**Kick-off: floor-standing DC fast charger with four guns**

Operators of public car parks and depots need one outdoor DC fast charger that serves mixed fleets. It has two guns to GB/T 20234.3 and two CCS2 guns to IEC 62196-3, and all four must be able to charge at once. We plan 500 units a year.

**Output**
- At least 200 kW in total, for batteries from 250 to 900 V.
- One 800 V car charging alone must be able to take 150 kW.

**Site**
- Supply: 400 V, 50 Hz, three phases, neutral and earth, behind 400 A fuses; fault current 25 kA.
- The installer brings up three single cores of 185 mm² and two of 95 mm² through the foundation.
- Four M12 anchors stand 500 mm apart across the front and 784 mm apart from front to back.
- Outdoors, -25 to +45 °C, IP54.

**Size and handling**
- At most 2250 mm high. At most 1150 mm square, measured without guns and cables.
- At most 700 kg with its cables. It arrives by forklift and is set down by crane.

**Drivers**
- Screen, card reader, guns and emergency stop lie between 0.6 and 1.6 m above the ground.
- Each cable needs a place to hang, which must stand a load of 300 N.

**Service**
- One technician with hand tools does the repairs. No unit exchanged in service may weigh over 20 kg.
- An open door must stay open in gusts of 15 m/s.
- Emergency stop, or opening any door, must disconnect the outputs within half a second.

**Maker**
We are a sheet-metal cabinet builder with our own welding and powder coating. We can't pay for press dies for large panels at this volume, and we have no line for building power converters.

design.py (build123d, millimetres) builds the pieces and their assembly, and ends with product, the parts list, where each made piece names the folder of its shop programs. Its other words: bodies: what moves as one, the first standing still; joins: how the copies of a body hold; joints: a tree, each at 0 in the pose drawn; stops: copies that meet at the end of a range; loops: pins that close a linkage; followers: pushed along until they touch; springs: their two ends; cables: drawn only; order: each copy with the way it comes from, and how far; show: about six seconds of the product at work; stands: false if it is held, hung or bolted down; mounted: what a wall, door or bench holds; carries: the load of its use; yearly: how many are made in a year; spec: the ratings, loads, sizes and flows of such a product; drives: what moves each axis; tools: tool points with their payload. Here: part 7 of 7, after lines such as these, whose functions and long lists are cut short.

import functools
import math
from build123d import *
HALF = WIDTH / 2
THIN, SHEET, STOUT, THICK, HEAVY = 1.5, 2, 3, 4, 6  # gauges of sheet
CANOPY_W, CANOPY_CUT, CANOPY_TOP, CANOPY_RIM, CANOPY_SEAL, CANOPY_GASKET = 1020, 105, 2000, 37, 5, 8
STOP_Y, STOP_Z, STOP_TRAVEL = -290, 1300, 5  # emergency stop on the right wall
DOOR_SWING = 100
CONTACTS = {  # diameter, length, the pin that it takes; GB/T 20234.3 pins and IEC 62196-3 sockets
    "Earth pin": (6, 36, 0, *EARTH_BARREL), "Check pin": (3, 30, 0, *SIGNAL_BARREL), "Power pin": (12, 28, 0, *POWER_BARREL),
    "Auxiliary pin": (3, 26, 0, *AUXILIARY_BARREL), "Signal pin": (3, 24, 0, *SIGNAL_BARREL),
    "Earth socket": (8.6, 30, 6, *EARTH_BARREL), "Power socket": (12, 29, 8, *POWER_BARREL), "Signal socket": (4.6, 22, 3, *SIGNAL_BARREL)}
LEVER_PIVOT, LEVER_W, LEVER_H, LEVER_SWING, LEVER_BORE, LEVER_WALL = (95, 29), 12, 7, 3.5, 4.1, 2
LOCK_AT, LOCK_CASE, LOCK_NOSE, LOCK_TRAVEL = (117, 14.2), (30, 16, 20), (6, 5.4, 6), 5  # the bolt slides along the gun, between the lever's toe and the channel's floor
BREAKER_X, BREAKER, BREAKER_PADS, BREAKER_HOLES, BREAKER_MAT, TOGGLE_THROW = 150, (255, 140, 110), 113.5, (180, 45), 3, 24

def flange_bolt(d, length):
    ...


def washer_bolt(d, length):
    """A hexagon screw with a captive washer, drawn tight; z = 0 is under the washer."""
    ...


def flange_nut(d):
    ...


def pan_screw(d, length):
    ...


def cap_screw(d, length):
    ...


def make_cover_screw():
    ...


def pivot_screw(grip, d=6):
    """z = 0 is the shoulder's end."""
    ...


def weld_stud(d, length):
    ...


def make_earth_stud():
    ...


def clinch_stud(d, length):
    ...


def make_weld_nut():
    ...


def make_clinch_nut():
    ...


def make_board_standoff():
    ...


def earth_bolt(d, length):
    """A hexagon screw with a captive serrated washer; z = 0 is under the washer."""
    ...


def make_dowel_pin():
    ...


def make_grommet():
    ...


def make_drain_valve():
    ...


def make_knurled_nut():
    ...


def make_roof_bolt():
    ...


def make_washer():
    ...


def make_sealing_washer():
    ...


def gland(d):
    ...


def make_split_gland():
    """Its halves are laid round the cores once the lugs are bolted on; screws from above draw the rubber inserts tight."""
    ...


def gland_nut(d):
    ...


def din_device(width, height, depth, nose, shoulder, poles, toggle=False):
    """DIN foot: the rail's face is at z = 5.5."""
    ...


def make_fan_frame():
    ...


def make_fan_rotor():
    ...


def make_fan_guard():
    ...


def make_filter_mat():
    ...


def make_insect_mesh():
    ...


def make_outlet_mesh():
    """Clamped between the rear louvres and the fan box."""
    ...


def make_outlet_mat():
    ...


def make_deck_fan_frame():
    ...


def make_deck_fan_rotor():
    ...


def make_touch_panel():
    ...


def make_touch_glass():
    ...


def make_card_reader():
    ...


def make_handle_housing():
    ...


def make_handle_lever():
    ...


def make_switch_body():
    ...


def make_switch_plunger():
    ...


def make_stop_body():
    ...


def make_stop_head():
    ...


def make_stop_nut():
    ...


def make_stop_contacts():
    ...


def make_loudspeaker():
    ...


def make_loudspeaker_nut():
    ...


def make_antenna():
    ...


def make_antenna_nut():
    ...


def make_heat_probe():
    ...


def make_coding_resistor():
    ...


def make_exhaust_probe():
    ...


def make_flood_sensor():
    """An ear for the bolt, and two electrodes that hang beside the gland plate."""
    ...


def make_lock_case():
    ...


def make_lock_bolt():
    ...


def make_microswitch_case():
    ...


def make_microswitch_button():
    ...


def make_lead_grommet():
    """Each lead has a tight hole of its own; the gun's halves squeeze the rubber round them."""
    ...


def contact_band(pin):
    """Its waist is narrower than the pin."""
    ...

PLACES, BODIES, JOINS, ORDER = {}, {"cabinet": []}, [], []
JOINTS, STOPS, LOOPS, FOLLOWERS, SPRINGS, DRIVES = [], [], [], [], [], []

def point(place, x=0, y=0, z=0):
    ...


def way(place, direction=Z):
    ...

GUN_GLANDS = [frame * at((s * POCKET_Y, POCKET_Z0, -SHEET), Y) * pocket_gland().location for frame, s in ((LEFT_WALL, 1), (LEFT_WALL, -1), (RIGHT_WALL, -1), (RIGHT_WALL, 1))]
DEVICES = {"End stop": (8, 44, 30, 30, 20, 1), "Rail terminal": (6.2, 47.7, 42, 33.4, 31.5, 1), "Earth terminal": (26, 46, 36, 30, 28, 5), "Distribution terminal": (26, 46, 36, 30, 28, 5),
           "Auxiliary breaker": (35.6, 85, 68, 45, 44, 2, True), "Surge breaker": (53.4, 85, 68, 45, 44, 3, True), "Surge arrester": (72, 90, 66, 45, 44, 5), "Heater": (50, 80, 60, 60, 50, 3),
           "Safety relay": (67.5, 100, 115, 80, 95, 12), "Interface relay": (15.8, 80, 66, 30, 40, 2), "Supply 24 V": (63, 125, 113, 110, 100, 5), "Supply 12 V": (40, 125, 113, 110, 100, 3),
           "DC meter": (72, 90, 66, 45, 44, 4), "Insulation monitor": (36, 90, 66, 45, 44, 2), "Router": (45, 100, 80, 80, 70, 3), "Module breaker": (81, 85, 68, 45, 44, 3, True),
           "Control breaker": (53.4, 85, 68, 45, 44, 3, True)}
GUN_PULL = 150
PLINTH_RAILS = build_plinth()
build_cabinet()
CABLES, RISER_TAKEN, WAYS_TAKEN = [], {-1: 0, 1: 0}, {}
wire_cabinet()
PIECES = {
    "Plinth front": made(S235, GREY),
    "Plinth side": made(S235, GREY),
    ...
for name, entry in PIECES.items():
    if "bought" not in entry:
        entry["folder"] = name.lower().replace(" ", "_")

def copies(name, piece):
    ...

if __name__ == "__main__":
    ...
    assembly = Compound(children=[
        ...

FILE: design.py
        *copies("End stop", din_device(*DEVICES["End stop"])),  # End stop
        *copies("Rail terminal", din_device(*DEVICES["Rail terminal"])),  # Rail terminal
        *copies("Earth terminal", din_device(*DEVICES["Earth terminal"])),  # Earth terminal
        *copies("Distribution terminal", din_device(*DEVICES["Distribution terminal"])),  # Distribution terminal
        *copies("Auxiliary breaker", din_device(*DEVICES["Auxiliary breaker"])),  # Auxiliary breaker
        *copies("Surge breaker", din_device(*DEVICES["Surge breaker"])),  # Surge breaker
        *copies("Control breaker", din_device(*DEVICES["Control breaker"])),  # Control breaker
        *copies("Module breaker", din_device(*DEVICES["Module breaker"])),  # Module breaker
        *copies("Surge arrester", din_device(*DEVICES["Surge arrester"])),  # Surge arrester
        *copies("Heater", din_device(*DEVICES["Heater"])),  # Heater
        *copies("Safety relay", din_device(*DEVICES["Safety relay"])),  # Safety relay
        *copies("Interface relay", din_device(*DEVICES["Interface relay"])),  # Interface relay
        *copies("Supply 24 V", din_device(*DEVICES["Supply 24 V"])),  # Supply 24 V
        *copies("Supply 12 V", din_device(*DEVICES["Supply 12 V"])),  # Supply 12 V
        *copies("DC meter", din_device(*DEVICES["DC meter"])),  # DC meter
        *copies("Insulation monitor", din_device(*DEVICES["Insulation monitor"])),  # Insulation monitor
        *copies("Router", din_device(*DEVICES["Router"])),  # Router
        *copies("Fan frame", make_fan_frame()),  # Fan frame
        *copies("Fan rotor", make_fan_rotor()),  # Fan rotor
        *copies("Fan guard", make_fan_guard()),  # Fan guard
        *copies("Filter mat", make_filter_mat()),  # Filter mat
        *copies("Insect mesh", make_insect_mesh()),  # Insect mesh
        *copies("Outlet mesh", make_outlet_mesh()),  # Outlet mesh
        *copies("Outlet mat", make_outlet_mat()),  # Outlet mat
        *copies("Deck fan frame", make_deck_fan_frame()),  # Deck fan frame
        *copies("Deck fan rotor", make_deck_fan_rotor()),  # Deck fan rotor
        *copies("Touch panel", make_touch_panel()),  # Touch panel
        *copies("Touch glass", make_touch_glass()),  # Touch glass
        *copies("Card reader", make_card_reader()),  # Card reader
        *copies("Handle housing", make_handle_housing()),  # Handle housing
        *copies("Handle lever", make_handle_lever()),  # Handle lever
        *copies("Door switch", make_switch_body()),  # Door switch
        *copies("Door switch plunger", make_switch_plunger()),  # Door switch plunger
        *copies("Stop body", make_stop_body()),  # Stop body
        *copies("Stop head", make_stop_head()),  # Stop head
        *copies("Stop nut", make_stop_nut()),  # Stop nut
        *copies("Stop contacts", make_stop_contacts()),  # Stop contacts
        *copies("Loudspeaker", make_loudspeaker()),  # Loudspeaker
        *copies("Loudspeaker nut", make_loudspeaker_nut()),  # Loudspeaker nut
        *copies("Antenna", make_antenna()),  # Antenna
        *copies("Antenna nut", make_antenna_nut()),  # Antenna nut
        *copies("Gland M50", gland(50)),  # Gland M50
        *copies("Gland nut M50", gland_nut(50)),  # Gland nut M50
        *copies("Split gland", make_split_gland()),  # Split gland
        *copies("Drain valve", make_drain_valve()),  # Drain valve
        *copies("Grommet", make_grommet()),  # Grommet
        *copies("GBT resistor", make_coding_resistor()),  # GBT resistor
        *copies("CCS resistor", make_coding_resistor()),  # CCS resistor
        *copies("Heat probe", make_heat_probe()),  # Heat probe
        *copies("Exhaust probe", make_exhaust_probe()),  # Exhaust probe
        *copies("Flood sensor", make_flood_sensor()),  # Flood sensor
        *copies("Lock case", make_lock_case()),  # Lock case
        *copies("Lock bolt", make_lock_bolt()),  # Lock bolt
        *copies("Microswitch", make_microswitch_case()),  # Microswitch
        *copies("Microswitch button", make_microswitch_button()),  # Microswitch button
        *copies("Lead grommet", make_lead_grommet()),  # Lead grommet
        *copies("Power band", contact_band(CONTACTS["Power socket"][2])),  # Power band
        *copies("Earth band", contact_band(CONTACTS["Earth socket"][2])),  # Earth band
        *copies("Signal band", contact_band(CONTACTS["Signal socket"][2])),  # Signal band
        *copies("Roof bolt", make_roof_bolt()),  # Roof bolt
        *copies("Sealing washer", make_sealing_washer()),  # Sealing washer
        *copies("Weld nut M12", make_weld_nut()),  # Weld nut M12
        *copies("Pivot screw", pivot_screw(STOUT)),  # Pivot screw
        *copies("Long pivot screw", pivot_screw(HEAVY)),  # Long pivot screw
        *copies("Socket screw", pivot_screw(HEAVY, 5)),  # Socket screw
        *copies("Knurled nut", make_knurled_nut()),  # Knurled nut
        *copies("Clinch nut M6", make_clinch_nut()),  # Clinch nut M6
        *copies("Board standoff", make_board_standoff()),  # Board standoff
        *copies("Catch pin", make_dowel_pin()),  # Catch pin
        *copies("Dowel pin", make_dowel_pin()),  # Dowel pin
        *copies("Cover screw", make_cover_screw()),  # Cover screw
        *copies("Gun screw", pan_screw(3.5, 13)),  # Gun screw
        *copies("Screw M3x6", pan_screw(3, 6)),  # Screw M3x6
        *copies("Screw M4x10", pan_screw(4, 10)),  # Screw M4x10
        *copies("Screw M4x45", cap_screw(4, 45)),  # Screw M4x45
        *copies("Screw M5x8", pan_screw(5, 8)),  # Screw M5x8
        *copies("Screw M5x12", pan_screw(5, 12)),  # Screw M5x12
        *copies("Screw M5x16", pan_screw(5, 16)),  # Screw M5x16
        *copies("Screw M4x35", cap_screw(4, 35)),  # Screw M4x35
        *copies("Screw M5x90", cap_screw(5, 90)),  # Screw M5x90
        *copies("Screw M5x120", cap_screw(5, 120)),  # Screw M5x120
        *copies("Bolt M5x12", flange_bolt(5, 12)),  # Bolt M5x12
        *copies("Bolt M6x12", flange_bolt(6, 12)),  # Bolt M6x12
        *copies("Bolt M6x16", flange_bolt(6, 16)),  # Bolt M6x16
        *copies("Bolt M8x16", flange_bolt(8, 16)),  # Bolt M8x16
        *copies("Bolt M12x25", flange_bolt(12, 25)),  # Bolt M12x25
        *copies("Bar bolt M6x12", washer_bolt(6, 12)),  # Bar bolt M6x12
        *copies("Bar bolt M6x16", washer_bolt(6, 16)),  # Bar bolt M6x16
        *copies("Bar bolt M8x20", washer_bolt(8, 20)),  # Bar bolt M8x20
        *copies("Bar bolt M8x25", washer_bolt(8, 25)),  # Bar bolt M8x25
        *copies("Bar bolt M8x50", washer_bolt(8, 50)),  # Bar bolt M8x50
        *copies("Bar bolt M8x55", washer_bolt(8, 55)),  # Bar bolt M8x55
        *copies("Bar bolt M8x65", washer_bolt(8, 65)),  # Bar bolt M8x65
        *copies("Bar bolt M10x25", washer_bolt(10, 25)),  # Bar bolt M10x25
        *copies("Bar bolt M10x35", washer_bolt(10, 35)),  # Bar bolt M10x35
        *copies("Earth bolt M6x16", earth_bolt(6, 16)),  # Earth bolt M6x16
        *copies("Earth bolt M10x30", earth_bolt(10, 30)),  # Earth bolt M10x30
        *copies("Nut M4", flange_nut(4)),  # Nut M4
        *copies("Nut M5", flange_nut(5)),  # Nut M5
        *copies("Nut M6", flange_nut(6)),  # Nut M6
        *copies("Nut M8", flange_nut(8)),  # Nut M8
        *copies("Washer M8", make_washer()),  # Washer M8
        *copies("Nut M10", flange_nut(10)),  # Nut M10
        *copies("Holster stud", clinch_stud(5, 15)),  # Holster stud
        *copies("Light stud", clinch_stud(4, 18)),  # Light stud
        *copies("Louvre stud", clinch_stud(5, 15)),  # Louvre stud
        *copies("Reader stud", clinch_stud(4, 15)),  # Reader stud
        *copies("Entry stud", clinch_stud(5, 15)),  # Entry stud
        *copies("Earth stud", make_earth_stud()),  # Earth stud
        *copies("Hook stud", weld_stud(6, 16)),  # Hook stud
    ])

product = {
    "name": "240 kW DC fast charger with four guns",
    "yearly": 500,
    "pieces": PIECES,
    "bodies": BODIES,
    "joins": JOINS,
    "joints": JOINTS,
    "stops": STOPS,
    "loops": LOOPS,
    "followers": FOLLOWERS,
    "springs": SPRINGS,
    "drives": DRIVES,
    # Supplies
    #   400 V 370 A, three phases: 185 mm2 cores, mains bars, main breaker, feeder and link bars, AC contactor, spreader bars;
    #     double-insulated 16 mm2 to each module's breaker, 16 mm2 on to its socket (46 A)
    #   200 to 1000 V DC, 100 A a module: 35 mm2 to its group's buses; link and output contactors; fuse or shunt; 70 mm2 cores of the gun's cable (250 or 300 A)
    #   surges: double-insulated 16 mm2 from the mains bars, surge breaker, arrester, main earth bar; nothing else hangs on that breaker
    #   400 V 20 A, between main breaker and AC contactor: double-insulated 16 mm2 from the feeder bars to the control breaker
    #   230 V 10 A, three circuits from the control breaker and the neutral bar by 2.5 mm2: auxiliary breaker 1 (24 V supply), 2 (12 V supplies), 3 (fans, heater, AC contactor's coil)
    #   24 V 10 A, its minus earthed: distribution terminals 1 and 2; from there monitor board (and through it the billing board), gun boards, safety relay, router
    #   24 V 6 A behind the safety relay's first contact: distribution terminal 3; from there every DC contactor's coil and the deck fan, through the boards; on its way to each gun board it passes the overcurrent relay of the gun's meter
    #   12 V 10 A, twice, set to 12.4 V: 4 mm2 to two relays on gun boards 1 and 2, and on to the GB/T vehicle's auxiliary pins, which get 11.7 V at full load
    #   earth: 95 mm2 to the main earth bar; from there the arrester, the rear bar (each module), the gun earth bar (guns, body, canopy) and the earth terminal; each door from a stud on the body
    # Loads and sensors
    #   fans 1 to 4: contact of interface relay 1 (coil on the monitor board), rail terminals 1 and 2, earth terminal, three 1 mm2 cores past the rear hinge
    #   deck fan: monitor board, two-core lead; it stops when a door opens
    #   heater, with its own thermostat: rail terminals 3 and 4, earth terminal, three 1 mm2 cores
    #   AC contactor's coil: the safety relay's second contact, then that of interface relay 2 (coil on the monitor board); the main breaker's shunt trip: monitor board; two 1 mm2 cores each
    #   link contactors: monitor board, two 1 mm2 cores to one pole, looped on to the other; output contactors: their gun board, two 1 mm2 cores each
    #   mirror contacts of the ten pairs of DC contactors and of the AC contactor: monitor board; the AC contactor's second: the safety relay's feedback loop; two-core leads
    #   stop button (two channels) and both door switches: the four input loops of the safety relay, two 0.5 mm2 cores each
    #   the safety relay's stop and door signals and its reset: monitor board, five-core lead; it stays open until all outputs are off and the fault is acknowledged on the screen
    #   every board reads the 24 V behind the safety relay, and ends the session over pilot or CAN when it drops
    #   exhaust probe and flood sensor: monitor board, two-core leads
    #   signal contacts of arrester and surge breaker, in series: the router's alarm input, two-core lead
    #   modules: isolated CAN from the monitor board, looped from socket to socket; gun boards: a second CAN, looped from board to board
    #   shunts (two cores) and output voltage, double insulated: DC meters, looped on to the insulation monitors; both have 24 V and RS485 from their gun board, four-core lead
    #   lock and its feedback contact, heat probes, pilot or CAN of a gun: its gun board, signal bundle of the gun's cable; the latch switch is read on CC1
    #   corner lights: their gun board, four-core lead; loudspeaker: monitor board, two cores; antenna: router
    #   touch panel and card reader: billing board, which has 24 V with RS485 and Ethernet past the front hinge
    "cables": CABLES,
    "order": ORDER,  # lugs and contacts go in crimped to their cables, and the five mains lugs only on site
    "carries": [{"on": ["Hook saddle-1"], "newtons": 300}],  # a coiled gun cable, and a pull on it
    "stands": False,
    "mounted": PLINTH_RAILS[::2],  # four M12 anchors, reached through the fork slots
    "show": [
        {"move": {"latch 1": LEVER_SWING, "latch 2": LEVER_SWING}, "seconds": 0.3},
        {"move": {f"gun {k}": GUN_PULL for k in range(1, 5)}, "seconds": 1},
        {"move": {"latch 1": 0, "latch 2": 0}, "seconds": 0.2},
        {"move": {"lock 1": LOCK_TRAVEL, "lock 2": LOCK_TRAVEL}, "seconds": 0.2},
        {"light": True, "seconds": 0.3},
        {"move": {"deck fan": 720, **{f"fan {k}": 720 for k in range(1, 5)}}, "seconds": 1, "steady": True},
        {"move": {"emergency stop": STOP_TRAVEL, "lock 1": 0, "lock 2": 0}, "seconds": 0.2},
        {"move": {"front handle": 90, "rear handle": 90}, "seconds": 0.4},
        {"move": {"front door": DOOR_SWING, "rear door": DOOR_SWING, **{f"fan {k}": 1080 for k in range(1, 5)}}, "seconds": 1.6},
        {"move": {"main breaker": TOGGLE_THROW, "module 6 upper screw": 3600, "module 6 lower screw": 3600}, "seconds": 0.4},
        {"move": {"module 6": 300}, "seconds": 0.9},
    ],
    "spec": {
        "size": [None, None, CANOPY_TOP + 15],
        "grams": 560000,
        "volts": 400, "amps": 370, "hz": 50, "ka": 25, "bil_kv": 6, "watts": 240000, "watts_lost": 12600, "cooling": "forced air", "ip": "IP54", "hot": {"Heater-1": 90},
        "mates": [["Long rail-1", "DIN rail"], ["Short rail-1", "DIN rail"], ["Auxiliary breaker-1", "DIN foot"],
                  ["Pocket back-1", "gland hole M50", point(GUN_GLANDS[1]), way(GUN_GLANDS[1])],
                  ["Right wall-1", "22 mm hole", [HALF, STOP_Y, STOP_Z], [1, 0, 0]],
                  ["Long mains bar-1", "bar end 30"], ["Middle mains bar-1", "bar end 30"], ["Short mains bar-1", "bar end 30"], ["Terminal bar-1", "bar end 30"],
                  ["Lug 185-1", "lug M10"], ["Lug 70-1", "lug M8"],
                  ["CCS head-1", "CCS2 connector"], ["GBT head-1", "GB/T 20234.3 connector"]],
        "swap": {"pull": [0, -1, 0], "grip": "Module face-1", "release": "module 1 upper screw", "live": False, "tools": True},
    },
}
